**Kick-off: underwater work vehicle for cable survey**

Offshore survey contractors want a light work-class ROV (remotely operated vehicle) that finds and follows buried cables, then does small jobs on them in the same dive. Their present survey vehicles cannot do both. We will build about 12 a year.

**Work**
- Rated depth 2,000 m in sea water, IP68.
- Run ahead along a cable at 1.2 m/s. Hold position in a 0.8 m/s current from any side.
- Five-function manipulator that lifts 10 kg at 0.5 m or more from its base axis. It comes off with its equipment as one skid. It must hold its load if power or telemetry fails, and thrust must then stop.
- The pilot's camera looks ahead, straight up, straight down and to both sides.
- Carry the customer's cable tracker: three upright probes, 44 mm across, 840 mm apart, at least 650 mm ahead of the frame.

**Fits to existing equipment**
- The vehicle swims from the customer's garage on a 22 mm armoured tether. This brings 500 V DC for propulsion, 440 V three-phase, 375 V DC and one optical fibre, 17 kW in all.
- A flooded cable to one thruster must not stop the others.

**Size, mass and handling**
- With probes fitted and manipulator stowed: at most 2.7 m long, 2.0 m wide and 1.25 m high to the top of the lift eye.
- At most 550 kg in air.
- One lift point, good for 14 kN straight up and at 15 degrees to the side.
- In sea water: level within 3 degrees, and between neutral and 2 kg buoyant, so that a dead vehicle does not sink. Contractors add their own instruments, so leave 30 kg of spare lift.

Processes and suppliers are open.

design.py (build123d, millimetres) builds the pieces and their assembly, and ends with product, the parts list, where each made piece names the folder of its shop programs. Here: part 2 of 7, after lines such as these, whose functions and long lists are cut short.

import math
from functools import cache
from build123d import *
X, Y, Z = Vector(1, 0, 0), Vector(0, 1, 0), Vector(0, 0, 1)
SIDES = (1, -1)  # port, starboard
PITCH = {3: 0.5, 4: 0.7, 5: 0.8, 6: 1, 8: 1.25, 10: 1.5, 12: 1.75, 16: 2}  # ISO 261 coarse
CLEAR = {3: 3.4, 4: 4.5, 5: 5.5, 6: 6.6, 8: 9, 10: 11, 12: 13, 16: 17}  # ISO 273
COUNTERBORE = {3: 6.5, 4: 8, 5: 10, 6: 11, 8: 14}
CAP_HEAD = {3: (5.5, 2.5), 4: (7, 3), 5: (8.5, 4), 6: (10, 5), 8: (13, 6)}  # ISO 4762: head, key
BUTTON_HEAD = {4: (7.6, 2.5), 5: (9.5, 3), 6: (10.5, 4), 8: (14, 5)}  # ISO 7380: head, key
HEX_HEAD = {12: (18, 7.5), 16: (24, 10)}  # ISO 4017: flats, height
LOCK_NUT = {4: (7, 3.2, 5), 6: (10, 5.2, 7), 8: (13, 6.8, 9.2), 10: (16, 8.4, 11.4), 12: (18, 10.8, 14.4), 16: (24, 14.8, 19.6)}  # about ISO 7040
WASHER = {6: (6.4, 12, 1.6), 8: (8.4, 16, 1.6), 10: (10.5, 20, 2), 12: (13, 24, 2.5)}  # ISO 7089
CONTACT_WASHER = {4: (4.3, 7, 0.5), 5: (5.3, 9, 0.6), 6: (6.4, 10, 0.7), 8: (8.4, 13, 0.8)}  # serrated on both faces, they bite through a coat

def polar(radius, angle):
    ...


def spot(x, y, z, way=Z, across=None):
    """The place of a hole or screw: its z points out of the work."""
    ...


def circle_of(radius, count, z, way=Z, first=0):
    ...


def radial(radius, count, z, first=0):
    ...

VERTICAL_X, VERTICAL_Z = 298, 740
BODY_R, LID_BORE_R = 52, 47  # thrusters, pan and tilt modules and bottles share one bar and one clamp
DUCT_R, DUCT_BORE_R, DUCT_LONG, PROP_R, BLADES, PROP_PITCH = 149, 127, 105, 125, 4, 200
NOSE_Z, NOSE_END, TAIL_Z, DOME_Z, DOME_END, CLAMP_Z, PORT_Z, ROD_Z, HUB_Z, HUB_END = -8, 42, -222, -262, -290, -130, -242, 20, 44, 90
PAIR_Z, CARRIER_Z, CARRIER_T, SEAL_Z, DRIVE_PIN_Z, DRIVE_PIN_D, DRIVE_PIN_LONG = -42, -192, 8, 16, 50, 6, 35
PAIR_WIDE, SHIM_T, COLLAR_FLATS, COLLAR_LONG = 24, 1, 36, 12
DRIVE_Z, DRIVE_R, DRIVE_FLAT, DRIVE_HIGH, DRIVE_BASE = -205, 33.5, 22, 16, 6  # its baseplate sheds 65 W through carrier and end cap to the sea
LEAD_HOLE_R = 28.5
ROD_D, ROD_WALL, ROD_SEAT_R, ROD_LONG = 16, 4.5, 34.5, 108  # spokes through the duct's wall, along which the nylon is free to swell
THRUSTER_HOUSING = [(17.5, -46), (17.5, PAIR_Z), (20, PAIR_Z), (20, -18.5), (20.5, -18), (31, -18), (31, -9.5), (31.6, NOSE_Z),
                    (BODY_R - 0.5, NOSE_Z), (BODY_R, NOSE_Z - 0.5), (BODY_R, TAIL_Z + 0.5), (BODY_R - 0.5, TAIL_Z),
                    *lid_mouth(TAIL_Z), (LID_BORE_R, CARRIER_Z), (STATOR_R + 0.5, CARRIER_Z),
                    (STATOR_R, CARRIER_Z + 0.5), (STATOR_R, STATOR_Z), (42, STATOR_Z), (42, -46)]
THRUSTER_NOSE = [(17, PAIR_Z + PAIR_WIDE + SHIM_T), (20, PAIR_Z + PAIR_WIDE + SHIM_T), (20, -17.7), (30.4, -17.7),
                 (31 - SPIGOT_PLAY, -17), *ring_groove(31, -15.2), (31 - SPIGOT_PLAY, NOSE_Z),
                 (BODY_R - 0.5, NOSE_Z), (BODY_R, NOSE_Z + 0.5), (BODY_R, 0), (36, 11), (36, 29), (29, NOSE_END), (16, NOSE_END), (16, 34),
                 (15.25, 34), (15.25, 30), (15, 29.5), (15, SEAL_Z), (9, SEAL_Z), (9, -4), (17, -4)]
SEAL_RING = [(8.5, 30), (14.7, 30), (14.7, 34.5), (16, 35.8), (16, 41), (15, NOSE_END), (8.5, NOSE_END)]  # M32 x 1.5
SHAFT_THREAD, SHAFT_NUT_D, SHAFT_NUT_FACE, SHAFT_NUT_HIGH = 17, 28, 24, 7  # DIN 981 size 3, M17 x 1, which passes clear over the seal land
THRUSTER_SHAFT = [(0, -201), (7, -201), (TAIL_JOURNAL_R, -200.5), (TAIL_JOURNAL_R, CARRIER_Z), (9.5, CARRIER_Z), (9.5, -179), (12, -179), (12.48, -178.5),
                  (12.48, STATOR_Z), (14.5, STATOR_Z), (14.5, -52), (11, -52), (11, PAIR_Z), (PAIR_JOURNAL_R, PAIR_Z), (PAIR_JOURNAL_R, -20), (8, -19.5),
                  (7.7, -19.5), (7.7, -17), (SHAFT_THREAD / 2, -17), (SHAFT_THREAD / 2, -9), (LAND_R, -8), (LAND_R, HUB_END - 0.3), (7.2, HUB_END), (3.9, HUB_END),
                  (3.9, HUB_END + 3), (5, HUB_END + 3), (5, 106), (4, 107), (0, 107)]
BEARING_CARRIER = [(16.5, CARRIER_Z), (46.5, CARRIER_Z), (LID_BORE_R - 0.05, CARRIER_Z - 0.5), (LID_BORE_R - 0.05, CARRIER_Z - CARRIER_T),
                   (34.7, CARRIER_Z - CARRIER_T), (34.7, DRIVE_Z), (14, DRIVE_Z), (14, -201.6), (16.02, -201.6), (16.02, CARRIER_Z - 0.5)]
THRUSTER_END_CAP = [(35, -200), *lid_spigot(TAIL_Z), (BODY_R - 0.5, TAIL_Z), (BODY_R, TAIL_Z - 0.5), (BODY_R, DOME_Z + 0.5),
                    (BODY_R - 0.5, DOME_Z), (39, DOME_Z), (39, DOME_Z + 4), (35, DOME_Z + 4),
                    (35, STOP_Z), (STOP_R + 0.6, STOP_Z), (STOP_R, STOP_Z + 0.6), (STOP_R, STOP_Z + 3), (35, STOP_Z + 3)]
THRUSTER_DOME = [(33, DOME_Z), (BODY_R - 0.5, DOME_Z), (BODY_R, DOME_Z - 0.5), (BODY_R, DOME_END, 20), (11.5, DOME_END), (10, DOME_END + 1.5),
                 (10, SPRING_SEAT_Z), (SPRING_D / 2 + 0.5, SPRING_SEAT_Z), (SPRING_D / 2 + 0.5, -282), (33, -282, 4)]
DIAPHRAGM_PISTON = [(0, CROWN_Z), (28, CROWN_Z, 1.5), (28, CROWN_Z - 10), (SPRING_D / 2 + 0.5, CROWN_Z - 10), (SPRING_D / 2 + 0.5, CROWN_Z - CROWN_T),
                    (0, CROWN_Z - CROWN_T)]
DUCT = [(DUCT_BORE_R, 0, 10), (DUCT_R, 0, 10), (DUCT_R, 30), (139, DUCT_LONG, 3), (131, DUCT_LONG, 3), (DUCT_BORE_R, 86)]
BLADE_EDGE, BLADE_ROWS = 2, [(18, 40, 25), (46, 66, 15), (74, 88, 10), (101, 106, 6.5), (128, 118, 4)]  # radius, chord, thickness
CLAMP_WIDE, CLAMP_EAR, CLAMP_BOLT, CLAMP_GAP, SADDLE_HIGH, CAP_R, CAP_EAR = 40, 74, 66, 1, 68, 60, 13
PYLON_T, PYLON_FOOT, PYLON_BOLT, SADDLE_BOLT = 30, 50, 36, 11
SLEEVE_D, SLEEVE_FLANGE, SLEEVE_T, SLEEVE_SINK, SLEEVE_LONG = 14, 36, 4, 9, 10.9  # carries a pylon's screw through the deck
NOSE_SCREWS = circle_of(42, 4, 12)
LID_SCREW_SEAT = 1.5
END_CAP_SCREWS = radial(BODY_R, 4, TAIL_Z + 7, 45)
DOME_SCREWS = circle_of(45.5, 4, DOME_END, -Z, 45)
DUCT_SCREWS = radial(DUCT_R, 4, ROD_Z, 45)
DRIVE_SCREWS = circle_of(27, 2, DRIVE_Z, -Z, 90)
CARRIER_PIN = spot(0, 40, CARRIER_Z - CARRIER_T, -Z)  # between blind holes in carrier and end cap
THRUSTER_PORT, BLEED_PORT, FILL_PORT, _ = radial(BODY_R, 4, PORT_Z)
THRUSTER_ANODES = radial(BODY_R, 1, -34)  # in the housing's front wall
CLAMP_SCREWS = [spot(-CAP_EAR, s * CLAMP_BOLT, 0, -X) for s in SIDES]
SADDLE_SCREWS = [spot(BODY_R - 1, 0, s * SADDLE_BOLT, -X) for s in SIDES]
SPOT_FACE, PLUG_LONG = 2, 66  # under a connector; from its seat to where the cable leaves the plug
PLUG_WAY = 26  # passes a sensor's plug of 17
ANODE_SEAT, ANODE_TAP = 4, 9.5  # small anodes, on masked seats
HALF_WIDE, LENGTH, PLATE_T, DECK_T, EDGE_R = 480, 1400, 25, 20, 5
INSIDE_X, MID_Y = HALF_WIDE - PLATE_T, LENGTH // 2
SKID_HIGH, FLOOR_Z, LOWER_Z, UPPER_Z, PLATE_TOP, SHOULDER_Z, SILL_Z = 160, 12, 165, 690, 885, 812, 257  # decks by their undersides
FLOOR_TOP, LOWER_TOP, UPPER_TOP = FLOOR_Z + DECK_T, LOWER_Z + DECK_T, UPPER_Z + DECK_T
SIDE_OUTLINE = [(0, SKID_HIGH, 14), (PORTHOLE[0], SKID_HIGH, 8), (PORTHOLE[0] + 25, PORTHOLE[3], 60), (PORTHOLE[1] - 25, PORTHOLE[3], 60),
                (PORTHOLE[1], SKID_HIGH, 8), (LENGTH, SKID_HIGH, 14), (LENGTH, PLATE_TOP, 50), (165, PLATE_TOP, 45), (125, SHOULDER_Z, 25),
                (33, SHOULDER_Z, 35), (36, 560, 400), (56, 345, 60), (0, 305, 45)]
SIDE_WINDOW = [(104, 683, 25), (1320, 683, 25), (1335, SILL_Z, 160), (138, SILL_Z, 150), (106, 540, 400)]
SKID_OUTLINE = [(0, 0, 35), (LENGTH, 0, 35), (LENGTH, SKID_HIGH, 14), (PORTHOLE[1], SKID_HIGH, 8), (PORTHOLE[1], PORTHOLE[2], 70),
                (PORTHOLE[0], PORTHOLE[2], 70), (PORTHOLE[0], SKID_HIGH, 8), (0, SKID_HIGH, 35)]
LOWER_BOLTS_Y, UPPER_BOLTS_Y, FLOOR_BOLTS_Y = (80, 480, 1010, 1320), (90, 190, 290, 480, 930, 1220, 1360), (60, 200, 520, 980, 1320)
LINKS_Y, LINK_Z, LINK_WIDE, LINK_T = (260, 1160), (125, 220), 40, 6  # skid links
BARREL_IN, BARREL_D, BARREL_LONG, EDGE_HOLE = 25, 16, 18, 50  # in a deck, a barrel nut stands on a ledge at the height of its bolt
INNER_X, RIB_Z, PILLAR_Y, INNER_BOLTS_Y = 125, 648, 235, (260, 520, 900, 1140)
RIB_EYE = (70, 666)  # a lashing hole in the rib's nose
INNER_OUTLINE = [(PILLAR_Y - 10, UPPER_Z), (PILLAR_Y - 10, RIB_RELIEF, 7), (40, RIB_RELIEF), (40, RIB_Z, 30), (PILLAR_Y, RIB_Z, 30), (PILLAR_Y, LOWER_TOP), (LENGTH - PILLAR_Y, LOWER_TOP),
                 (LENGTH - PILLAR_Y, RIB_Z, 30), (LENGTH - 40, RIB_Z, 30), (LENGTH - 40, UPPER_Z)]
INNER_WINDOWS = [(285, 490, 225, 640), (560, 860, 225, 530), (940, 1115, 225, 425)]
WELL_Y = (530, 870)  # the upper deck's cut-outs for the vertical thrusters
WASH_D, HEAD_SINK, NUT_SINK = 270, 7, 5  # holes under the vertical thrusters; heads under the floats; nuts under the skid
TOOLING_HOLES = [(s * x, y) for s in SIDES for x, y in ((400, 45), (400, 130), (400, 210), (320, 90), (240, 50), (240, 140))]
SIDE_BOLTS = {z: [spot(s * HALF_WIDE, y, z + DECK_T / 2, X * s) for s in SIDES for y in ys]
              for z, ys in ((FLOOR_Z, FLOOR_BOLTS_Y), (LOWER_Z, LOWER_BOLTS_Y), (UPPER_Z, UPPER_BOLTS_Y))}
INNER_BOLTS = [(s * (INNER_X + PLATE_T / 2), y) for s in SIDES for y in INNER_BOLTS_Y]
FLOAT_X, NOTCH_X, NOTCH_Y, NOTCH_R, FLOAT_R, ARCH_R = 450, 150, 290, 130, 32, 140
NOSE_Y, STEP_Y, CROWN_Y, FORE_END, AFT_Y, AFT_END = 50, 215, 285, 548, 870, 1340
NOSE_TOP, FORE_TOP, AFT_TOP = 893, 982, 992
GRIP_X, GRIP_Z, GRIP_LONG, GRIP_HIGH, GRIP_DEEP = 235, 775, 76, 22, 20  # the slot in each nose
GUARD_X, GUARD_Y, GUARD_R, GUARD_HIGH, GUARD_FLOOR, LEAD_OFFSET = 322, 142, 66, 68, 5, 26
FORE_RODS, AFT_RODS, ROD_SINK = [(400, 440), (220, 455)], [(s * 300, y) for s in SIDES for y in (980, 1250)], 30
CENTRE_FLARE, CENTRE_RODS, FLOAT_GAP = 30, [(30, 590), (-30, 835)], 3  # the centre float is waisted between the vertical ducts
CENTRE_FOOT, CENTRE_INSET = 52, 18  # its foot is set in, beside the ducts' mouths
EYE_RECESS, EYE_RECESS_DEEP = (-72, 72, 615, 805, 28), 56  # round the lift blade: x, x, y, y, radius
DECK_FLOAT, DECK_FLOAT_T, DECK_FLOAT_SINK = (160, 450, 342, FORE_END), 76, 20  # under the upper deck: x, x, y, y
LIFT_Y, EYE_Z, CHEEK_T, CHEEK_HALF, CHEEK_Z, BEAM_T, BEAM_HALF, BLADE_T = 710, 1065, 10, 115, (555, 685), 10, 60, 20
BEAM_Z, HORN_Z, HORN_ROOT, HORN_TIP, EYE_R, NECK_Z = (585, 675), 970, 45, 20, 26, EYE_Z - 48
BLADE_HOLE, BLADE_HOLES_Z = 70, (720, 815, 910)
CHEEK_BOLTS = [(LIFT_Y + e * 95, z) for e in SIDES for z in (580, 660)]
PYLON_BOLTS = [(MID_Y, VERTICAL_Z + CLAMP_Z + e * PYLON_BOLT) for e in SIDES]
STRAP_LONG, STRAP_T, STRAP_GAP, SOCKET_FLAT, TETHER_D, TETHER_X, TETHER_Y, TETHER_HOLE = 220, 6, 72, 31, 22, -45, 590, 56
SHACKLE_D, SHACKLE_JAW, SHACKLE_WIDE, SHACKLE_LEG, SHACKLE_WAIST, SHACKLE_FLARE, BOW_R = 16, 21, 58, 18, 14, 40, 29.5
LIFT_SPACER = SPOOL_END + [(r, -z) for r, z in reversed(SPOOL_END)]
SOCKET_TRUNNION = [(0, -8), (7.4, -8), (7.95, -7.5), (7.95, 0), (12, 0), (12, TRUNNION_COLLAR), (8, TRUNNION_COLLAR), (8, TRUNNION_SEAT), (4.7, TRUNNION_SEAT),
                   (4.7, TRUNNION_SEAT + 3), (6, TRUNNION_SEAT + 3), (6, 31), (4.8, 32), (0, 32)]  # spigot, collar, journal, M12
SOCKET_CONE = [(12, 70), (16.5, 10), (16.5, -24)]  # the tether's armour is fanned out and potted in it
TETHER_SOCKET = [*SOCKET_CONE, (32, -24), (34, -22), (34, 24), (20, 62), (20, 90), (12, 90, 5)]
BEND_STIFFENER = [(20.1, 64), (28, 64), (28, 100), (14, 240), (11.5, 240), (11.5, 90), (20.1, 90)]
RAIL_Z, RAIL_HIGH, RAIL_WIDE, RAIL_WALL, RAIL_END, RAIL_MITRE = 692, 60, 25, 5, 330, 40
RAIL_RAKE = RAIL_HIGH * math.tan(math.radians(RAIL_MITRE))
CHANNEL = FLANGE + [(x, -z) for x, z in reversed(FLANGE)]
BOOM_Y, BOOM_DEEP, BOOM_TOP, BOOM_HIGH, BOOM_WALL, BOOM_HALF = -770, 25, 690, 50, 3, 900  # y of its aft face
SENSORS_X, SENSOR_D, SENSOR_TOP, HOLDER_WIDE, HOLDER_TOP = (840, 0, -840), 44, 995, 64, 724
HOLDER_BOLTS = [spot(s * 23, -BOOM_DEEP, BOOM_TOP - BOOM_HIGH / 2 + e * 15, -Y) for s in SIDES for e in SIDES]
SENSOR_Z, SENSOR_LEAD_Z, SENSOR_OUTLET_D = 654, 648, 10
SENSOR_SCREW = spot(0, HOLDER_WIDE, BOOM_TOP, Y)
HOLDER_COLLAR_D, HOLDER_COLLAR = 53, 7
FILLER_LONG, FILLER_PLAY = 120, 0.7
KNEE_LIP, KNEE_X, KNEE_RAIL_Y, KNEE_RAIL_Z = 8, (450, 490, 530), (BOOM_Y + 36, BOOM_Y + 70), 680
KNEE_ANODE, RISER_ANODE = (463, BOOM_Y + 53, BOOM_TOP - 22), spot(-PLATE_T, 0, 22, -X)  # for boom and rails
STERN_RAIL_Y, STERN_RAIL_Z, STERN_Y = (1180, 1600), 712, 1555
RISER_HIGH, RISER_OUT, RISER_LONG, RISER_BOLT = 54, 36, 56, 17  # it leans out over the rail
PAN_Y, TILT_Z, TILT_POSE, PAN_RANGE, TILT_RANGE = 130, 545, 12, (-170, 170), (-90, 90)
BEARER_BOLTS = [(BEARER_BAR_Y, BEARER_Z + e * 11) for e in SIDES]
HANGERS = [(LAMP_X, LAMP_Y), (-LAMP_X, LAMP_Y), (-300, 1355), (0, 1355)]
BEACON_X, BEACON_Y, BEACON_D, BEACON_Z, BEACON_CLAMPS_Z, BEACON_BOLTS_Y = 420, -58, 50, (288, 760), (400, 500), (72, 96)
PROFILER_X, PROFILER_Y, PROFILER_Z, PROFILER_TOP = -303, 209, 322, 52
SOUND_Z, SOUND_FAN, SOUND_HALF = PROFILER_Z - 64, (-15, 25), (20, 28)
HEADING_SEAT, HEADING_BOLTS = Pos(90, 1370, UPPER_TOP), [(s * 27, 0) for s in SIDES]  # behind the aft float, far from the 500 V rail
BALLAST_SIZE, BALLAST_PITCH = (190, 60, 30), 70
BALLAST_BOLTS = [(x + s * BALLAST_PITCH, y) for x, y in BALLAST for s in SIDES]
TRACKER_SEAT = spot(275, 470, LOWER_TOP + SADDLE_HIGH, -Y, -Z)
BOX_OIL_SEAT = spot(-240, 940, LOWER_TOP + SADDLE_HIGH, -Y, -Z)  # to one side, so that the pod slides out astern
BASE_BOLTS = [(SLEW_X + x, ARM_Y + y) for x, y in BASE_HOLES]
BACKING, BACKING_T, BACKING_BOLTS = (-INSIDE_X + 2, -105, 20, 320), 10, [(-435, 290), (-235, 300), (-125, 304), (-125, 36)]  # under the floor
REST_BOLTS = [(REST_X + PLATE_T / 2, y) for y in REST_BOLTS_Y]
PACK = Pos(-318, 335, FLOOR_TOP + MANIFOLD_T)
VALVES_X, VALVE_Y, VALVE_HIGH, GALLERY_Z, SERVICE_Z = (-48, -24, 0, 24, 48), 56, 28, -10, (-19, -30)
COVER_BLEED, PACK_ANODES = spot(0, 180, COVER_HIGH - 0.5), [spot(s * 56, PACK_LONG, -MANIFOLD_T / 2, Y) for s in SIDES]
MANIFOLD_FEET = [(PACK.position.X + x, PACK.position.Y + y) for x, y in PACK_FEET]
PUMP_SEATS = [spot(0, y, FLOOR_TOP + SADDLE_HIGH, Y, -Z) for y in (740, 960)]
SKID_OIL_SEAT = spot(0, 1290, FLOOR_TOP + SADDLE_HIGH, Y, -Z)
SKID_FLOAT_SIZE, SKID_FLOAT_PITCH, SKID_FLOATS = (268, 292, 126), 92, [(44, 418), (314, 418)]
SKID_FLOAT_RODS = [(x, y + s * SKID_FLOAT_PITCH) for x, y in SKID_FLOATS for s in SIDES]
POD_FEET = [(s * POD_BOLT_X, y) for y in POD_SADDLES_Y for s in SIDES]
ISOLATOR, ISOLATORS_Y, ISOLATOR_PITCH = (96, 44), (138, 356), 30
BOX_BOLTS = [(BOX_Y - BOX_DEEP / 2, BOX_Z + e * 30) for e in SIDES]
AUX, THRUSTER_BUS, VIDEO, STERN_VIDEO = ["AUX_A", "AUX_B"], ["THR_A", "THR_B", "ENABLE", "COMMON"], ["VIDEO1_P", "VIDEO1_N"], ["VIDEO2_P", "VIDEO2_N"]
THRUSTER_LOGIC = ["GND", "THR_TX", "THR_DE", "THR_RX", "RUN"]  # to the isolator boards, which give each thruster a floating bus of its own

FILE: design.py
CONTROLLER_PLUGS = {
    "converter": ("J1", "Mega-Fit", -47, -2, ["+24V", "GND"]),
    "camera unit": ("J2", "XH", 40, -44, ["CAMERA_24V", "GND", *AUX, *VIDEO]),
    "tracker": ("J3", "XH", 22, -44, ["TRACKER_24V", "GND", "TRACKER_A", "TRACKER_B"]),
    "lamps": ("J4", "VH", 4, -44, ["BOW_24V", "BOW_LAMP"]),
    "leak probe": ("J5", "PH", -8, -44, ["LEAK_FEED", "LEAK"]),
    "sonar": ("J6", "XH", -22, -44, ["SONAR_24V", "GND", "SONAR_A", "SONAR_B"]),
    "profiler": ("J7", "XH", -40, -44, ["PROFILER_24V", "GND", "PROFILER_A", "PROFILER_B"]),
    "valve pack": ("J8", "XH", 43, 44, ["VALVE_24V", "GND", *AUX]),
    "stern camera": ("J9", "XH", 27, 44, ["REAR_24V", "GND", *STERN_VIDEO]),
    "multiplexer": ("J10", "XH", 3, 44, ["MUX_24V", "GND", "TOP_A", "TOP_B", "PROFILER_A", "PROFILER_B", "SONAR_A", "SONAR_B", "TRACKER_A", "TRACKER_B"]),
    "video": ("J11", "PH", -20, 44, [*VIDEO, *STERN_VIDEO]),
    "stern lamp": ("J12", "VH", -42, 44, ["STERN_24V", "STERN_LAMP"]),
    "heading": ("J13", "PH", -51, 23, ["HEADING_24V", "GND", *AUX]),
    "fore thrusters": ("J14", "PH", 50, -22, ["FORE_24V", *THRUSTER_LOGIC]),
    "aft thrusters": ("J15", "PH", 50, 22, ["AFT_24V", *THRUSTER_LOGIC]),
}
FUSE_PLUGS = {"supply": ("J1", "Mega-Fit", 0, -30, ["+500V", None, None, "RETURN"]),
              **{f"power {k}": (f"J{1 + k}", "MSTB", 26 * (k - 2), 33, [f"FUSED_{k}", None, "RETURN"]) for k in (1, 2, 3)}}
ISOLATOR_PLUGS = {"logic": ("J1", "PH", 30, -17, ["+24V", *THRUSTER_LOGIC]),
                  **{f"bus {k}": (f"J{1 + k}", "PH", ISOLATOR_PITCH * (k - 2), 18, [f"{net}_{k}" for net in THRUSTER_BUS]) for k in (1, 2, 3)}}
VALVE_PLUGS = {"supply": ("J1", "XH", 30, 24, ["+24V", "GND", *AUX]),
               **{f"valve {k}": (f"J{1 + k}", "XH", x, -21, [f"COIL_{k}A", "+24V", f"COIL_{k}B"]) for k, x in enumerate(VALVES_X, 1)}}
MODULE_PLUGS = {"in": ("J1", "PH", 11, 18, ["+24V", "GND", *AUX, *VIDEO]), "onward": ("J2", "PH", -11, 18, ["+24V", "GND", *AUX, *VIDEO]),
                "motor": ("J3", "PH", 11, -18, ["+3V3", "GND", "HALL_1", "HALL_2", "HALL_3", "PHASE_W", "PHASE_V", "PHASE_U"]),
                "encoder": ("J4", "PH", -11, -18, ["+3V3", "GND", "ENC_CS", "ENC_SCK", "ENC_MISO"])}

# Push-in mounts for cable ties: x, y and the cable's heading in degrees from +x
MOUNT_HOLE, MOUNT_HIGH = 7, 6
UPPER_MOUNTS = {"port lamp 1": (215, 325, 0), "port lamp 2": (405, 275, -90), "starboard lamp 1": (-215, 325, 180), "starboard lamp 2": (-405, 275, -90),
                "sonar": (-255, 285, 210), "magnetometer 1": (400, 1330, -90), "magnetometer 2": (400, 1060, -90), "magnetometer 3": (235, 915, 190),
                "stern camera": (0, 1215, 90), "heading": (70, 1230, -90), "camera oil": (95, 450, -90)}
LOWER_MOUNTS = {"camera hose": (155, 95, 210), "tracker": (190, 530, 90), "magnetometer 4": (160, 800, -90)}
POST_MOUNTS = [(88, 590), (112, 325)]  # y, z inside each side plate's post
FLOOR_MOUNTS = {"valve pack": (-125, 900, -90), "valve oil": (-230, 885, 55), "supply": (-155, 540, 90), "arm slew": (-412, 215, -90),
                "upper hoses": (-140, 228, -40), "lower hoses": (-110, 270, -25)}


# ---------------------------------------------------------------- sketches, hole places and holes
DOWN, UP = (Align.CENTER, Align.CENTER, Align.MAX), (Align.CENTER, Align.CENTER, Align.MIN)
CUT = Mode.SUBTRACT


def outline(points, plane=Plane.XY):
    """A closed sketch through (u, v) or (u, v, corner radius)."""
    flat = [p[:2] for p in points]
    area = sum(a[0] * b[1] - b[0] * a[1] for a, b in zip(flat, flat[1:] + flat[:1]))
    with BuildSketch(plane) as sketch:
        Polygon(*(flat if area > 0 else flat[::-1]), align=None)
        for u, v, radius in (p for p in points if len(p) == 3):
            fillet(sketch.vertices().sort_by_distance((u, v, 0))[0], radius)
    return sketch.sketch


def window(u0, u1, v0, v1, radius=0, plane=Plane.XY):
    corner = (radius,) if radius else ()
    return outline([(u0, v0, *corner), (u1, v0, *corner), (u1, v1, *corner), (u0, v1, *corner)], plane)


def discs(d, centres=((0, 0),), plane=Plane.XY):
    with BuildSketch(plane) as sketch:
        with Locations(*centres):
            Circle(d / 2)
    return sketch.sketch


def hexagon(flats, z):
    with BuildSketch(Plane.XY.offset(z)) as sketch:
        RegularPolygon(flats / 2, 6, major_radius=False)
    return sketch.sketch


def half_section(points):
    """The sketch (radius, z) that is revolved about z."""
    return outline(points, Plane.XZ)


def sleeve(bore, d, z0, z1):
    return half_section([(bore / 2, z0), (d / 2, z0), (d / 2, z1), (bore / 2, z1)])


def both_sides(points):
    """An outline from its half at positive u."""
    return list(points) + [(-p[0], *p[1:]) for p in reversed(points)]


def level(z):
    return Plane.XY.offset(z)


def sunk(spots, depth):
    return [s * Pos(0, 0, -depth) for s in spots]


def far_side(spots, depth):
    return [s * Rot(180, 0, 0) for s in sunk(spots, depth)]


def on(frame, spots):
    return [frame * s for s in spots]


def drill(spots, d, depth):
    with Locations(*spots):
        Cylinder(d / 2, depth, align=DOWN, mode=CUT)


def counterbore(spots, size, seat, depth):
    drill(spots, CLEAR[size], depth)
    drill(spots, COUNTERBORE[size], seat)


def tap(spots, size, depth, pitch=None, core=None):
    """A thread at its major diameter; the core hole goes three pitches further."""
    pitch = pitch or PITCH[size]
    drill(spots, size, depth)
    drill(spots, size - pitch, core or depth + 3 * pitch)


# ---------------------------------------------------------------- standard parts
def make_screw(d, length):
    head, key = CAP_HEAD[d]
    with BuildPart() as p:
        revolve(half_section([(0, -length), (d / 2 - 0.5, -length), (d / 2, 0.5 - length), (d / 2, 0), (head / 2, 0),
                              (head / 2, 0.9 * d), (head / 2 - d / 10, d), (0, d)]))
        extrude(hexagon(key, d), -0.55 * d, mode=CUT)
    return p.part


def make_button_screw(d, length):
    head, key = BUTTON_HEAD[d]
    with BuildPart() as p:
        revolve(half_section([(0, -length), (d / 2 - 0.5, -length), (d / 2, 0.5 - length), (d / 2, 0), (head / 2, 0),
                              (head / 2, 0.08 * d), (0.45 * head, 0.22 * d), (0.22 * head, 0.55 * d), (0, 0.55 * d)]))
        extrude(hexagon(key, 0.55 * d), -0.33 * d, mode=CUT)
    return p.part


def make_bonding_screw(d, length, plain=make_screw):
    """With its captive contact washer, whose underside is at z = 0."""
    _, across, thick = CONTACT_WASHER[d]
    with BuildPart() as p:
        extrude(discs(across), thick)
        add(Pos(0, 0, thick) * plain(d, length))
    return p.part


def make_bolt(d, length):
    flats, high = HEX_HEAD[d]
    with BuildPart() as p:
        extrude(hexagon(flats, 0), high)
        extrude(discs(d), -length)
    return p.part


def make_set_screw(d, length):
    with BuildPart() as p:
        extrude(discs(d), -length)
        extrude(hexagon(d / 2, 0), -d / 2, mode=CUT)
    return p.part


def make_tie_rod(d, length):
    with BuildPart() as p:
        extrude(discs(d), -length)
    return p.part


def make_lock_nut(d):
    flats, high, top = LOCK_NUT[d]
    with BuildPart() as p:
        extrude(hexagon(flats, 0), high)
        revolve(half_section([(0, high), (0.47 * flats, high), (0.4 * flats, top), (0, top)]))
        extrude(discs(d), top, mode=CUT)
    return p.part


def make_ring(bore, d, high):
    with BuildPart() as p:
        revolve(sleeve(bore, d, 0, high))
    return p.part


def with_washer(fastener, d, wide=0):
    """A screw or nut with its captive flat washer, whose underside is at z = 0."""
    _, across, thick = WASHER[d]
    with BuildPart() as p:
        add(make_ring(d, wide or across, thick))
        add(Pos(0, 0, thick) * fastener)
    return p.part


def make_dowel(d, length):
    with BuildPart() as p:
        extrude(discs(d), length)
        chamfer(p.edges().filter_by(GeomType.CIRCLE), d / 10)
    return p.part


def make_o_ring(bore, cord):
    with BuildPart() as p:
        Torus((bore + cord) / 2, cord / 2)
    return p.part


def make_lip_seal(shaft, d, wide):
    with BuildPart() as p:
        revolve(half_section([(shaft / 2, 0), (d / 2, 0), (d / 2, wide), (shaft / 2, wide), (shaft / 2, wide - 1),
                              (shaft / 2 + 2, wide / 2), (shaft / 2, 1)]))
    return p.part


# ---------------------------------------------------------------- frame
def from_above(points, z):
    return [spot(x, y, z) for x, y in points]


def from_port(points, x):
    return [spot(x, y, z, X) for y, z in points]


def round_faces(p):
    """Routs the edges of an upright plate."""
    faces = p.faces().filter_by(Axis.X)
    fillet([e for f in faces for e in f.edges()], EDGE_R)


def make_side_plate():
    with BuildPart() as p:
        extrude(outline(SIDE_OUTLINE, Plane.YZ), PLATE_T)
        extrude(outline(SIDE_WINDOW, Plane.YZ), PLATE_T, mode=CUT)
        round_faces(p)
        for z, ys in ((LOWER_Z, LOWER_BOLTS_Y), (UPPER_Z, UPPER_BOLTS_Y)):
            drill(from_port([(y, z + DECK_T / 2) for y in ys], PLATE_T), CLEAR[8], PLATE_T)
        drill(from_port([(y, LINK_Z[1]) for y in LINKS_Y], PLATE_T), CLEAR[12], PLATE_T)
        drill(from_port([(y, z) for y in BEACON_BOLTS_Y for z in BEACON_CLAMPS_Z], PLATE_T), CLEAR[6], PLATE_T)
        drill(from_port(POST_MOUNTS, PLATE_T), MOUNT_HOLE, PLATE_T)
    return p.part


def make_skid_side():
    with BuildPart() as p:
        extrude(outline(SKID_OUTLINE, Plane.YZ), PLATE_T)
        extrude(window(360, 465, 80, 122, 20, Plane.YZ), PLATE_T, mode=CUT)  # hand hole
        round_faces(p)
        drill(from_port([(y, FLOOR_Z + DECK_T / 2) for y in FLOOR_BOLTS_Y], PLATE_T), CLEAR[8], PLATE_T)
        drill(from_port([(y, LINK_Z[0]) for y in LINKS_Y], PLATE_T), CLEAR[12], PLATE_T)
    return p.part


def barrel_spots(z):
    """Where the barrel nuts of a deck go in; their x lies along the bolt."""
    return [spot(*point(bolt, z=-PLATE_T - BARREL_IN)[:2], z + DECK_T, Z, X) for bolt in SIDE_BOLTS[z]]


def edge_joints(z):
    drill(barrel_spots(z), BARREL_D, BARREL_LONG)
    drill(barrel_spots(z), CLEAR[8], DECK_T)  # drains it, and lets a pin push the nut out
    drill(sunk(SIDE_BOLTS[z], PLATE_T), CLEAR[8], EDGE_HOLE)


def saddle_holes(*seats):
    return [point(s)[:2] for seat in seats for s in on(seat, SADDLE_SCREWS)]


def wash_holes(z):
    return discs(WASH_D, [(s * VERTICAL_X, MID_Y) for s in SIDES], level(z))


def sound_slot(z, plane):
    """Clears the profiler's fan at the height z."""
    x0, x1 = (round(PROFILER_X + (SOUND_Z - z) * math.tan(math.radians(a)) + math.copysign(SOUND_HALF[0], a)) for a in SOUND_FAN)
    return window(x0, x1, PROFILER_Y - SOUND_HALF[1], PROFILER_Y + SOUND_HALF[1], 20, plane)


def make_lower_deck():
    notches = [corner for y in LINKS_Y for corner in
               ((INSIDE_X, y - 30), (INSIDE_X - 9, y - 30, 7), (INSIDE_X - 9, y + 30, 7), (INSIDE_X, y + 30))]  # for the skid links
    with BuildPart() as p:
        extrude(outline(both_sides([(130, 45, 150), (260, 0, 150), (INSIDE_X, 0), *notches, (INSIDE_X, LENGTH)]), level(LOWER_Z)), DECK_T)
        extrude(wash_holes(LOWER_Z), DECK_T, mode=CUT)
        extrude(sound_slot(LOWER_Z, level(LOWER_Z)), DECK_T, mode=CUT)
        for y0, y1 in ((320, 540), (660, 900), (1030, 1220)):  # drains and cable ways
            extrude(window(-90, 90, y0, y1, 40, level(LOWER_Z)), DECK_T, mode=CUT)
        drill(from_above(TOOLING_HOLES, LOWER_TOP), 24, DECK_T)
        drill(from_above([point(PACK * COVER_BLEED)[:2]], LOWER_TOP), 24, DECK_T)  # over the valve pack's bleed plug
        drill(from_above(INNER_BOLTS + POD_FEET + BALLAST_BOLTS + saddle_holes(TRACKER_SEAT, BOX_OIL_SEAT), LOWER_TOP), CLEAR[8], DECK_T)
        mount_holes(LOWER_MOUNTS, LOWER_TOP)
        edge_joints(LOWER_Z)
    return p.part


def pylon_feet():
    return [point(t, z=CLAMP_Z + e * PYLON_BOLT)[:2] for t, _ in HORIZONTALS.values() for e in SIDES]


def fore_rods():
    return [(s * x, y) for s in SIDES for x, y in FORE_RODS]


def lift_well(z, high):
    """Ways for the lift blade with its flanges, and for the tether"""
    extrude(window(-BLADE_T / 2 - 9, BLADE_T / 2 + 9, LIFT_Y - BEAM_HALF, LIFT_Y + BEAM_HALF, plane=level(z)), high, mode=CUT)
    for y in (LIFT_Y + e * (BEAM_HALF + BEAM_T / 2) for e in SIDES):
        extrude(window(-HORN_ROOT - 8, HORN_ROOT + 8, y - 12, y + 12, 11, level(z)), high, mode=CUT)
    extrude(discs(TETHER_HOLE, [(TETHER_X, TETHER_Y)], level(z)), high, mode=CUT)


def make_upper_deck():
    well = INNER_X + PLATE_T + 10
    with BuildPart() as p:
        extrude(outline(both_sides([(INNER_X, 400, 110), (INNER_X, 0, 30), (HALF_WIDE, 0, 14), (HALF_WIDE, 30), (INSIDE_X, 30, 7),
                                    (INSIDE_X, WELL_Y[0]), (well, WELL_Y[0], 70), (well, WELL_Y[1], 70), (INSIDE_X, WELL_Y[1]),
                                    (INSIDE_X, LENGTH)]), level(UPPER_Z)), DECK_T)
        extrude(discs(2 * NOTCH_X, [(0, PAN_Y)], level(UPPER_Z)), DECK_T, mode=CUT)  # the camera's sweep
        lift_well(UPPER_Z, DECK_T)
        sunk_heads = from_above(INNER_BOLTS + HANGERS, UPPER_TOP)
        drill(sunk_heads, CLEAR[8], DECK_T)
        drill(sunk_heads, 18, HEAD_SINK)
        drill(from_above(pylon_feet(), UPPER_TOP), SLEEVE_D, DECK_T)
        drill(from_above(pylon_feet(), UPPER_TOP), SLEEVE_FLANGE + 1, SLEEVE_SINK)
        drill(on(HEADING_SEAT, from_above(HEADING_BOLTS, 0)), 7, DECK_T)
        drill([HEADING_SEAT], PLUG_WAY, DECK_T)
        drill(from_above(fore_rods() + CENTRE_RODS + AFT_RODS + [(s * GUARD_X, GUARD_Y) for s in SIDES], UPPER_TOP), CLEAR[10], DECK_T)
        drill(from_above([(s * GUARD_X, GUARD_Y + LEAD_OFFSET) for s in SIDES], UPPER_TOP), PLUG_WAY, DECK_T)
        mount_holes(UPPER_MOUNTS, UPPER_TOP)
        edge_joints(UPPER_Z)
    return p.part


def make_skid_floor():
    with BuildPart() as p:
        extrude(window(-INSIDE_X, INSIDE_X, 15, LENGTH - 15, plane=level(FLOOR_Z)), DECK_T)
        extrude(wash_holes(FLOOR_Z), DECK_T, mode=CUT)
        extrude(sound_slot(FLOOR_Z - BACKING_T, level(FLOOR_Z)), DECK_T, mode=CUT)
        for s in SIDES:
            extrude(window(s * 150, s * 400, 930, 1300, 50, level(FLOOR_Z)), DECK_T, mode=CUT)
        with_nuts = SKID_FLOAT_RODS + saddle_holes(*PUMP_SEATS, SKID_OIL_SEAT)
        drill(from_above(with_nuts + MANIFOLD_FEET + BASE_BOLTS + BACKING_BOLTS + REST_BOLTS, FLOOR_TOP), CLEAR[8], DECK_T)
        drill([spot(x, y, FLOOR_Z, -Z) for x, y in with_nuts], 20, NUT_SINK)
        mount_holes(FLOOR_MOUNTS, FLOOR_TOP)
        edge_joints(FLOOR_Z)
    return p.part


def make_backing_plate():
    with BuildPart() as p:
        extrude(window(*BACKING, 12), BACKING_T)
        extrude(sound_slot(FLOOR_Z - BACKING_T, Plane.XY), BACKING_T, mode=CUT)
        drill(from_above(BASE_BOLTS + BACKING_BOLTS, BACKING_T), 8, BACKING_T)
    return p.part


def make_inner_frame():
    with BuildPart() as p:
        extrude(outline(INNER_OUTLINE, Plane.YZ), PLATE_T)
        for sizes in INNER_WINDOWS:
            extrude(window(*sizes, 40, Plane.YZ), PLATE_T, mode=CUT)
        for z, way in ((UPPER_Z, Z), (LOWER_TOP, -Z)):
            drill(from_port([(y, z - way.Z * BARREL_IN) for y in INNER_BOLTS_Y], PLATE_T), BARREL_D, PLATE_T)
            drill([spot(PLATE_T / 2, y, z, way) for y in INNER_BOLTS_Y], CLEAR[8], EDGE_HOLE)
        drill(from_port([RIB_EYE], PLATE_T), 14, PLATE_T)
        drill(from_port(CHEEK_BOLTS + PYLON_BOLTS + BOX_BOLTS + BEARER_BOLTS, PLATE_T), CLEAR[8], PLATE_T)
    return p.part


def make_skid_link():
    with BuildPart() as p:
        extrude(window(-LINK_WIDE / 2, LINK_WIDE / 2, LINK_Z[0] - 24, LINK_Z[1] + 24, 12), LINK_T)
        drill(from_above([(0, z) for z in LINK_Z], LINK_T), CLEAR[12], LINK_T)
    return p.part


def make_barrel_nut():
    with BuildPart() as p:
        extrude(discs(BARREL_D - 0.2), -BARREL_LONG)
        drill([spot(BARREL_D / 2, 0, -DECK_T / 2, X)], 8, BARREL_D)
        extrude(window(-8, 8, -0.8, 0.8), -2, mode=CUT)
    return p.part


def make_ballast_block():
    long, wide, high = BALLAST_SIZE
    with BuildPart() as p:
        extrude(window(-long / 2, long / 2, -wide / 2, wide / 2, 8), high)
        drill(from_above([(s * BALLAST_PITCH, 0) for s in SIDES], high), 10, high)
    return p.part


# ---------------------------------------------------------------- floats
def rod_holes(points, top):
    drill(from_above(points, top), 14, top - UPPER_TOP)
    drill(from_above(points, top), 42, top - FORE_TOP + ROD_SINK)


@cache
def make_port_float():
    plan = [(0.5, NOTCH_Y), (NOTCH_X, NOTCH_Y, NOTCH_R), (NOTCH_X, NOSE_Y, 40), (FLOAT_X, NOSE_Y, 40), (FLOAT_X, FORE_END, 40), (0.5, FORE_END)]
    step = [(0, NOSE_TOP), (STEP_Y, NOSE_TOP, 20), (CROWN_Y, FORE_TOP, 55), (FORE_END + 10, FORE_TOP), (FORE_END + 10, FORE_TOP + 20), (0, FORE_TOP + 20)]
    with BuildPart() as p:
        extrude(outline(plan, level(UPPER_TOP)), FORE_TOP + 10 - UPPER_TOP)
        extrude(outline(step, Plane.YZ), HALF_WIDE, mode=CUT)
        fillet([e for e in p.edges() if e.bounding_box().min.Z > NOSE_TOP - 1 and e.bounding_box().max.X > 1], FLOAT_R)
        with BuildSketch(level(UPPER_TOP)):
            with BuildLine():
                side = Polyline((0, NOTCH_Y + ARCH_R), (0, NOSE_Y), (ARCH_R, NOSE_Y), (ARCH_R, NOTCH_Y))
                JernArc(side @ 1, side % 1, ARCH_R, 90)
            make_face()
        revolve(axis=Axis((0, 0, UPPER_TOP), -Y), revolution_arc=90, mode=CUT)  # the arch over the camera's sweep
        with BuildSketch(Plane.XZ.offset(-NOSE_Y)):
            with Locations((GRIP_X, GRIP_Z)):
                SlotOverall(GRIP_LONG, GRIP_HIGH)
        extrude(amount=-GRIP_DEEP, mode=CUT)
        rod_holes(FORE_RODS, FORE_TOP)
        drill([spot(GUARD_X, GUARD_Y, NOSE_TOP)], 14, NOSE_TOP - UPPER_TOP)
        drill([spot(GUARD_X, GUARD_Y + LEAD_OFFSET, NOSE_TOP)], PLUG_WAY, NOSE_TOP - UPPER_TOP)
    return p.part


def make_starboard_float():
    with BuildPart() as p:
        add(make_port_float())
        mirror(about=Plane.YZ, mode=Mode.REPLACE)
    return p.part


def make_aft_float():
    with BuildPart() as p:
        extrude(window(-FLOAT_X, FLOAT_X, AFT_Y, AFT_END, 40, level(UPPER_TOP)), AFT_TOP - UPPER_TOP)
        fillet(p.edges().group_by(Axis.Z)[-1], FLOAT_R)
        rod_holes(AFT_RODS, AFT_TOP)
    return p.part


def make_centre_float():
    flare, scallop = math.radians(CENTRE_FLARE), DUCT_R + FLOAT_GAP
    waist = VERTICAL_X - scallop / math.cos(flare)
    fore, aft = ((waist + abs(y - MID_Y) * math.tan(flare), y, 40) for y in (FORE_END + FLOAT_GAP, AFT_Y - FLOAT_GAP))
    plan = both_sides([fore, (waist, MID_Y, scallop), aft])
    with BuildPart() as p:
        extrude(outline(plan, level(AFT_TOP)), UPPER_TOP + CENTRE_FOOT - AFT_TOP)
        fillet(p.edges().group_by(Axis.Z)[-1], FLOAT_R)
        with BuildSketch(level(UPPER_TOP)):
            add(outline(plan))
            offset(amount=-CENTRE_INSET)
        extrude(amount=CENTRE_FOOT)
        extrude(window(*EYE_RECESS, level(AFT_TOP)), -EYE_RECESS_DEEP, mode=CUT)
        lift_well(UPPER_TOP, AFT_TOP - UPPER_TOP)
        extrude(discs(TETHER_HOLE + 2 * CENTRE_INSET, [(TETHER_X, TETHER_Y)], level(UPPER_TOP)), CENTRE_FOOT, mode=CUT)  # room for the tether to bend
        rod_holes(CENTRE_RODS, AFT_TOP)
    return p.part


def make_deck_float():
    """Alike on both faces: turned over, it serves to starboard."""
    rods = from_above(FORE_RODS, DECK_FLOAT_T / 2)
    with BuildPart() as p:
        extrude(window(*DECK_FLOAT, 20), DECK_FLOAT_T / 2, both=True)
        drill(rods, 14, DECK_FLOAT_T)
        drill(rods + far_side(rods, DECK_FLOAT_T), 42, DECK_FLOAT_SINK)
    return p.part


def make_skid_float():
    wide, long, high = SKID_FLOAT_SIZE
    with BuildPart() as p:
        extrude(window(-wide / 2, wide / 2, -long / 2, long / 2, 30), high)
        rods = from_above([(0, s * SKID_FLOAT_PITCH) for s in SIDES], high)
        drill(rods, 12, high)
        drill(rods, 42, 20)
        drill([spot(*(TRACKER_SEAT.position - Vector(*SKID_FLOATS[1], TRACKER_SEAT.position.Z - high)))], 56, 10)  # clears the tracker's nuts
    return p.part


def make_sonar_guard():
    with BuildPart() as p:
        revolve(half_section([(0, 0), (GUARD_R - 8, 0), (GUARD_R, GUARD_HIGH, 3), (GUARD_R - 9, GUARD_HIGH, 3), (GUARD_R - 16, GUARD_FLOOR), (0, GUARD_FLOOR)]))
        for plane in (Plane.XZ, Plane.YZ):
            extrude(window(-31, 31, GUARD_FLOOR + 2, GUARD_HIGH - 15, 5, plane), GUARD_R + 1, both=True, mode=CUT)
        drill(from_above([(0, 0)], GUARD_FLOOR), CLEAR[10], GUARD_FLOOR)
        drill(from_above([polar(LEAD_OFFSET, 60)], GUARD_FLOOR), PLUG_WAY, GUARD_FLOOR)
    return p.part


# ---------------------------------------------------------------- lift frame
def make_lift_cheek():
    with BuildPart() as p:
        extrude(window(LIFT_Y - CHEEK_HALF, LIFT_Y + CHEEK_HALF, *CHEEK_Z, 12), CHEEK_T)
        drill(from_above(CHEEK_BOLTS + PYLON_BOLTS, CHEEK_T), CLEAR[8], CHEEK_T)
    return p.part


def make_lift_beam():
    with BuildPart() as p:
        extrude(outline(both_sides([*[(INNER_X - CHEEK_T, z) for z in BEAM_Z], (HORN_ROOT, BEAM_Z[1], 15), (HORN_TIP, HORN_Z, 8)])), BEAM_T)
    return p.part


def make_lift_blade():
    with BuildPart() as p:
        extrude(outline(both_sides([(BEAM_HALF, BEAM_Z[0] + 8), (BEAM_HALF, HORN_Z - 8), (EYE_R, NECK_Z, 30), (EYE_R, EYE_Z + EYE_R + 2, EYE_R - 1)])), BLADE_T)
        drill(from_above([(0, z) for z in BLADE_HOLES_Z], BLADE_T), BLADE_HOLE, BLADE_T)
        drill([spot(0, EYE_Z, BLADE_T)], CLEAR[16], BLADE_T)
    return p.part


def make_lift_strap():
    with BuildPart() as p:
        extrude(window(-20, 20, -24, STRAP_LONG + 24, 19), STRAP_T)
        drill(from_above([(0, 0), (0, STRAP_LONG)], STRAP_T), CLEAR[16], STRAP_T)
    return p.part


def make_lift_spacer():
    with BuildPart() as p:
        revolve(half_section(LIFT_SPACER))
    return p.part


def make_shackle():
    """About its bolt, which lies along x."""
    leg = polar(BOW_R + SHACKLE_WAIST, SHACKLE_FLARE)[0] - SHACKLE_WAIST
    with BuildPart() as p:
        with BuildLine(Plane.XZ) as path:
            bend = Line((leg, 0), (leg, SHACKLE_LEG))
            for radius, angle in ((SHACKLE_WAIST, -SHACKLE_FLARE), (BOW_R, 180 + 2 * SHACKLE_FLARE), (SHACKLE_WAIST, -SHACKLE_FLARE)):
                bend = JernArc(bend @ 1, bend % 1, radius, angle)
            Line(bend @ 1, (-leg, 0))
        sweep(discs(SHACKLE_D, [(leg, 0)]), path.line)
        for x in (SHACKLE_JAW / 2, -SHACKLE_WIDE / 2):
            extrude(discs(36, plane=Plane.YZ.offset(x)), (SHACKLE_WIDE - SHACKLE_JAW) / 2)
        drill([spot(SHACKLE_WIDE / 2, 0, 0, X)], 16.5, SHACKLE_WIDE)
    return p.part


def make_socket_trunnion():
    with BuildPart() as p:
        revolve(half_section(SOCKET_TRUNNION))
    return p.part


def make_bend_stiffener():
    with BuildPart() as p:
        revolve(half_section(BEND_STIFFENER))
    return p.part


def make_tether_socket():
    with BuildPart() as p:
        revolve(half_section(TETHER_SOCKET))
        for s in SIDES:
            extrude(window(s * SOCKET_FLAT, s * 40, -30, 30, plane=level(-30)), 130, mode=CUT)
        drill(radial(SOCKET_FLAT, 2, 0), 16, 8.5)
    return p.part


def make_socket_resin():
    bore = TETHER_D / 2 + 0.2
    with BuildPart() as p:
        revolve(half_section([(bore, SOCKET_CONE[0][1]), *[(r - 0.02, z) for r, z in SOCKET_CONE], (bore, SOCKET_CONE[-1][1])]))
    return p.part

# ---------------------------------------------------------------- boom
def channel(y0, y1):
    """Its web lies on x = 0, its flanges point to +x."""
    extrude(outline(CHANNEL, Plane.XZ.offset(-y1)), y1 - y0)


def make_port_rail():
    with BuildPart() as p:
        channel(BOOM_Y, RAIL_END)
        extrude(outline([(BOOM_Y, -RAIL_HIGH / 2), (BOOM_Y + RAIL_RAKE, RAIL_HIGH / 2), (BOOM_Y, RAIL_HIGH / 2)], Plane.YZ), RAIL_WIDE, mode=CUT)
        holes = [(y, UPPER_Z + DECK_T / 2 - RAIL_Z) for y in UPPER_BOLTS_Y if y < RAIL_END] + [(y, KNEE_RAIL_Z - RAIL_Z) for y in KNEE_RAIL_Y]
        drill(from_port(holes, RAIL_WALL), CLEAR[8], RAIL_WALL)
    return p.part


def make_starboard_rail():
    with BuildPart() as p:
        add(make_port_rail())
        mirror(about=Plane.YZ, mode=Mode.REPLACE)
    return p.part


def make_stern_rail():
    with BuildPart() as p:
        channel(*STERN_RAIL_Y)
        holes = [(y, UPPER_Z + DECK_T / 2 - STERN_RAIL_Z) for y in UPPER_BOLTS_Y if y > STERN_RAIL_Y[0]] + [(STERN_Y + e * RISER_BOLT, 0) for e in SIDES]
        drill(from_port(holes, RAIL_WALL), CLEAR[8], RAIL_WALL)
    return p.part


def make_stern_riser():
    top = RAIL_HIGH / 2 + RISER_HIGH
    crank = [(-PLATE_T, -22, 6), (0, -22), (0, RAIL_HIGH / 2 + 8, 11), (RISER_OUT + 14, top - 30, 10), (RISER_OUT + 30, top), (RISER_OUT - 30, top), (-PLATE_T, 44, 20)]
    with BuildPart() as p:
        extrude(outline(crank, Plane.XZ), RISER_LONG / 2, both=True)
        drill(from_port([(e * RISER_BOLT, 0) for e in SIDES], 0), 8, PLATE_T)
        tap(from_above([(RISER_OUT, e * SADDLE_BOLT) for e in SIDES], top), 8, 20)
        tap([RISER_ANODE], 5, ANODE_TAP)
    return p.part


def make_boom():
    with BuildPart() as p:
        extrude(window(-BOOM_DEEP, 0, BOOM_TOP - BOOM_HIGH, BOOM_TOP, plane=Plane.YZ), BOOM_HALF, both=True)
        extrude(window(BOOM_WALL - BOOM_DEEP, -BOOM_WALL, BOOM_TOP - BOOM_HIGH + BOOM_WALL, BOOM_TOP - BOOM_WALL, plane=Plane.YZ), BOOM_HALF, both=True, mode=CUT)
        drill([Pos(x, 0, 0) * bolt for x in SENSORS_X for bolt in HOLDER_BOLTS], CLEAR[6], BOOM_DEEP)
        drill(from_above([(s * x, -BOOM_DEEP / 2) for s in SIDES for x in KNEE_X], BOOM_TOP), CLEAR[6], BOOM_HIGH)
    return p.part


def make_boom_filler():
    """Slides into the boom and bears the bolts of a knee or a holder; the boom floods along its groove"""
    wall, half, middle = BOOM_WALL + FILLER_PLAY / 2, FILLER_LONG / 2, BOOM_TOP - BOOM_HIGH / 2
    with BuildPart() as p:
        extrude(window(-half, half, BOOM_TOP - BOOM_HIGH + wall, BOOM_TOP - wall, 2, Plane.XZ.offset(wall)), BOOM_DEEP - 2 * wall)
        extrude(window(-wall - 3, 0, middle - 8, middle + 8, plane=Plane.YZ), half, both=True, mode=CUT)
        drill(HOLDER_BOLTS, 7, BOOM_DEEP)
        drill(from_above([(x - KNEE_X[1], -BOOM_DEEP / 2) for x in KNEE_X], BOOM_TOP), 7, BOOM_HIGH)
    return p.part


def make_port_knee():
    inboard, outboard, top = KNEE_X[0] - 18, KNEE_X[-1] + 18, BOOM_TOP + KNEE_LIP
    with BuildPart() as p:
        extrude(outline([(inboard, BOOM_Y - BOOM_DEEP, 5), (outboard, BOOM_Y - BOOM_DEEP, 5), (outboard, BOOM_Y - 5), (HALF_WIDE, BOOM_Y - 5, 4.5),
                         (HALF_WIDE, BOOM_Y + 85), (HALF_WIDE - 26, BOOM_Y + 85, 5), (inboard, BOOM_Y + 10, 5)], level(top)), -KNEE_LIP - 22)
        extrude(window(inboard, outboard, BOOM_Y - BOOM_DEEP, BOOM_Y, plane=level(BOOM_TOP)), -30, mode=CUT)
        drill(from_above([(x, BOOM_Y - BOOM_DEEP / 2) for x in KNEE_X], top), CLEAR[6], KNEE_LIP)
        tap(from_port([(y, KNEE_RAIL_Z) for y in KNEE_RAIL_Y], HALF_WIDE), 8, 22)
        tap([spot(*KNEE_ANODE, -Z)], 5, ANODE_TAP)
    return p.part


def make_starboard_knee():
    with BuildPart() as p:
        add(make_port_knee())
        mirror(about=Plane.YZ, mode=Mode.REPLACE)
    return p.part


def make_sensor_holder():
    half, foot = HOLDER_WIDE / 2, BOOM_TOP - BOOM_HIGH
    with BuildPart() as p:
        extrude(window(-half, half, 0, HOLDER_WIDE, 6, level(foot)), HOLDER_TOP - HOLDER_COLLAR - foot)
        fillet(p.edges().group_by(Axis.Z)[-1], EDGE_R)
        extrude(discs(HOLDER_COLLAR_D, [(0, half)], level(HOLDER_TOP)), -HOLDER_COLLAR)
        drill([spot(0, half, HOLDER_TOP)], SENSOR_D + 0.3, HOLDER_TOP - SENSOR_Z)
        drill([spot(0, half, HOLDER_TOP)], PLUG_WAY, HOLDER_TOP - foot)
        extrude(window(-half, half, half - 5, half + 5, plane=level(foot)), SENSOR_Z + 1 - foot, mode=CUT)  # for the lead
        tap(sunk(HOLDER_BOLTS, BOOM_DEEP), 6, 15)
        drill([SENSOR_SCREW], 5, 12)
    return p.part


def make_gradiometer():
    r, top = SENSOR_D / 2, SENSOR_TOP - SENSOR_Z
    with BuildPart() as p:
        revolve(half_section([(0, 0), (r, 0), (r, top - 14), (r + 1, top - 14), (r + 1, top, 5), (0, top)]))
        extrude(discs(SENSOR_OUTLET_D), SENSOR_LEAD_Z - SENSOR_Z - 5)
    return p.part


# ---------------------------------------------------------------- thrusters
def connector_port(place, depth):
    """Spot face and M16 x 1.5 for a bulkhead connector."""
    drill([place], 26, SPOT_FACE)
    drill([place], 16, depth)


def oil_port(place, depth):
    """Spot face and M8 x 1."""
    drill([place], 14, SPOT_FACE)
    tap([place], 8, 12, 1, depth)


def anode_seats(spots):
    """Spot face and M5 on a round housing."""
    drill(spots, 26, SPOT_FACE)
    tap(sunk(spots, SPOT_FACE), 5, ANODE_TAP)


def make_thruster_housing():
    with BuildPart() as p:
        revolve(half_section(THRUSTER_HOUSING))
        tap(sunk(NOSE_SCREWS, 12 - NOSE_Z), 5, 12)
        anode_seats(THRUSTER_ANODES)
        counterbore(END_CAP_SCREWS, 4, LID_SCREW_SEAT, 6)
    return p.part


def make_thruster_nose():
    with BuildPart() as p:
        revolve(half_section(THRUSTER_NOSE))
        counterbore(NOSE_SCREWS, 5, 14, 12 - NOSE_Z)
        drill(sunk(DUCT_SCREWS, DUCT_R - ROD_SEAT_R - 2), ROD_D + 0.3, 2)
        tap(sunk(DUCT_SCREWS, DUCT_R - ROD_SEAT_R), 6, 13.6, core=15.6)
    return p.part


def make_seal_ring():
    with BuildPart() as p:
        revolve(half_section(SEAL_RING))
        drill(circle_of(11.8, 2, NOSE_END), 3, 4)  # for a pin spanner
    return p.part


def make_thruster_shaft():
    with BuildPart() as p:
        revolve(half_section(THRUSTER_SHAFT))
        drill([spot(0, 8, DRIVE_PIN_Z, Y)], DRIVE_PIN_D, 16)
    return p.part


def make_shaft_nut():
    """Its face bears on the inner ring alone."""
    bore, rim = SHAFT_THREAD / 2, SHAFT_NUT_D / 2
    with BuildPart() as p:
        revolve(half_section([(bore, 0), (SHAFT_NUT_FACE / 2, 0), (rim, 1.2), (rim, SHAFT_NUT_HIGH), (bore, SHAFT_NUT_HIGH)]))
    return p.part


def make_bearing_carrier():
    with BuildPart() as p:
        revolve(half_section(BEARING_CARRIER))
        drill(circle_of(LEAD_HOLE_R, 2, CARRIER_Z), 10, CARRIER_Z - DRIVE_Z)  # motor leads and oil
        drill(DRIVE_SCREWS, 4, CARRIER_Z - DRIVE_Z)
        drill([CARRIER_PIN], 3, 6)
    return p.part


def make_thruster_end_cap():
    with BuildPart() as p:
        revolve(half_section(THRUSTER_END_CAP))
        tap(END_CAP_SCREWS, 4, 12.5, core=14)
        tap(sunk(DOME_SCREWS, DOME_Z - DOME_END), 4, 10)
        connector_port(THRUSTER_PORT, 20)
        oil_port(FILL_PORT, 20)
        oil_port(BLEED_PORT, 20)
        drill(far_side([CARRIER_PIN], 0), CLEAR[3], 6.5)
    return p.part


def make_thruster_dome():
    with BuildPart() as p:
        revolve(half_section(THRUSTER_DOME))
        counterbore(DOME_SCREWS, 4, 20, DOME_Z - DOME_END)
    return p.part


def make_diaphragm_piston():
    with BuildPart() as p:
        revolve(half_section(DIAPHRAGM_PISTON))
    return p.part


def make_drive_collar():
    with BuildPart() as p:
        extrude(hexagon(COLLAR_FLATS, HUB_Z), COLLAR_LONG)
        fillet(p.edges().filter_by(Axis.Z), 2)
        drill([spot(0, 0, HUB_Z, -Z)], 15, COLLAR_LONG)
        drill([spot(0, COLLAR_FLATS / 2, DRIVE_PIN_Z, Y)], DRIVE_PIN_D, COLLAR_FLATS)
    return p.part


def make_duct():
    with BuildPart() as p:
        revolve(half_section(DUCT))
        drill(DUCT_SCREWS, ROD_D + 0.2, 30)
    return p.part


def make_duct_rod():
    return make_ring(ROD_D - 2 * ROD_WALL, ROD_D, ROD_LONG)


def propeller(hand):
    """Four Kaplan blades of constant pitch, with both faces bulged alike, which pull alike ahead and astern; they flare into the hub."""
    sections = []
    for radius, chord, thick in BLADE_ROWS:
        with BuildSketch(Plane((0, radius, (HUB_Z + HUB_END) / 2), x_dir=(-math.tau * radius, 0, hand * PROP_PITCH), z_dir=Y)) as foil:
            with BuildLine():
                for s in SIDES:
                    ThreePointArc((s * chord / 2, s * BLADE_EDGE / 2), (0, s * thick / 2), (-s * chord / 2, s * BLADE_EDGE / 2))
                    Line((s * chord / 2, -BLADE_EDGE / 2), (s * chord / 2, BLADE_EDGE / 2))
            make_face()
        sections.append(foil.sketch)
    with BuildPart() as blade:
        loft(sections)
        extrude(discs(2 * PROP_R), DUCT_LONG, mode=Mode.INTERSECT)
    with BuildPart() as p:
        revolve(half_section([(0, HUB_Z), (29, HUB_Z), (28, HUB_END, 3), (0, HUB_END)]))
        with PolarLocations(0, BLADES):
            add(blade.part)
        drill([spot(0, 0, HUB_END)], 15.2, HUB_END - HUB_Z)
        extrude(hexagon(COLLAR_FLATS + 0.3, HUB_Z), COLLAR_LONG, mode=CUT)  # takes the drive collar and keeps its pin in
    return p.part


def make_right_propeller():
    return propeller(1)


def make_left_propeller():
    return propeller(-1)


def saddle_outline():
    half = [(CLAMP_GAP, CLAMP_EAR), (20, CLAMP_EAR, 4), (SADDLE_HIGH, 30, 4)]
    return outline(half + [(p[0], -p[1], *p[2:]) for p in reversed(half)])


def make_clamp_saddle():
    with BuildPart() as p:
        extrude(saddle_outline(), CLAMP_WIDE / 2, both=True)
        extrude(discs(2 * BODY_R), CLAMP_WIDE, both=True, mode=CUT)
        tap(sunk(CLAMP_SCREWS, CAP_EAR + CLAMP_GAP), 6, 13)
        counterbore(SADDLE_SCREWS, 8, 10, 20)
    return p.part


def cap_outline(outside_r, ear, thick, blend):
    """A half disc with an ear at each side, toward -x of its centre."""
    with BuildSketch() as sketch:
        Circle(outside_r)
        Rectangle(2 * thick, 2 * ear)
        with Locations((-CLAMP_GAP, 0)):
            Rectangle(2 * ear, 3 * ear, align=(Align.MIN, Align.CENTER), mode=CUT)
        fillet([v for v in sketch.vertices() if abs(v.X + thick) < 0.01 and abs(v.Y) < ear - 1], blend)
    return sketch.sketch
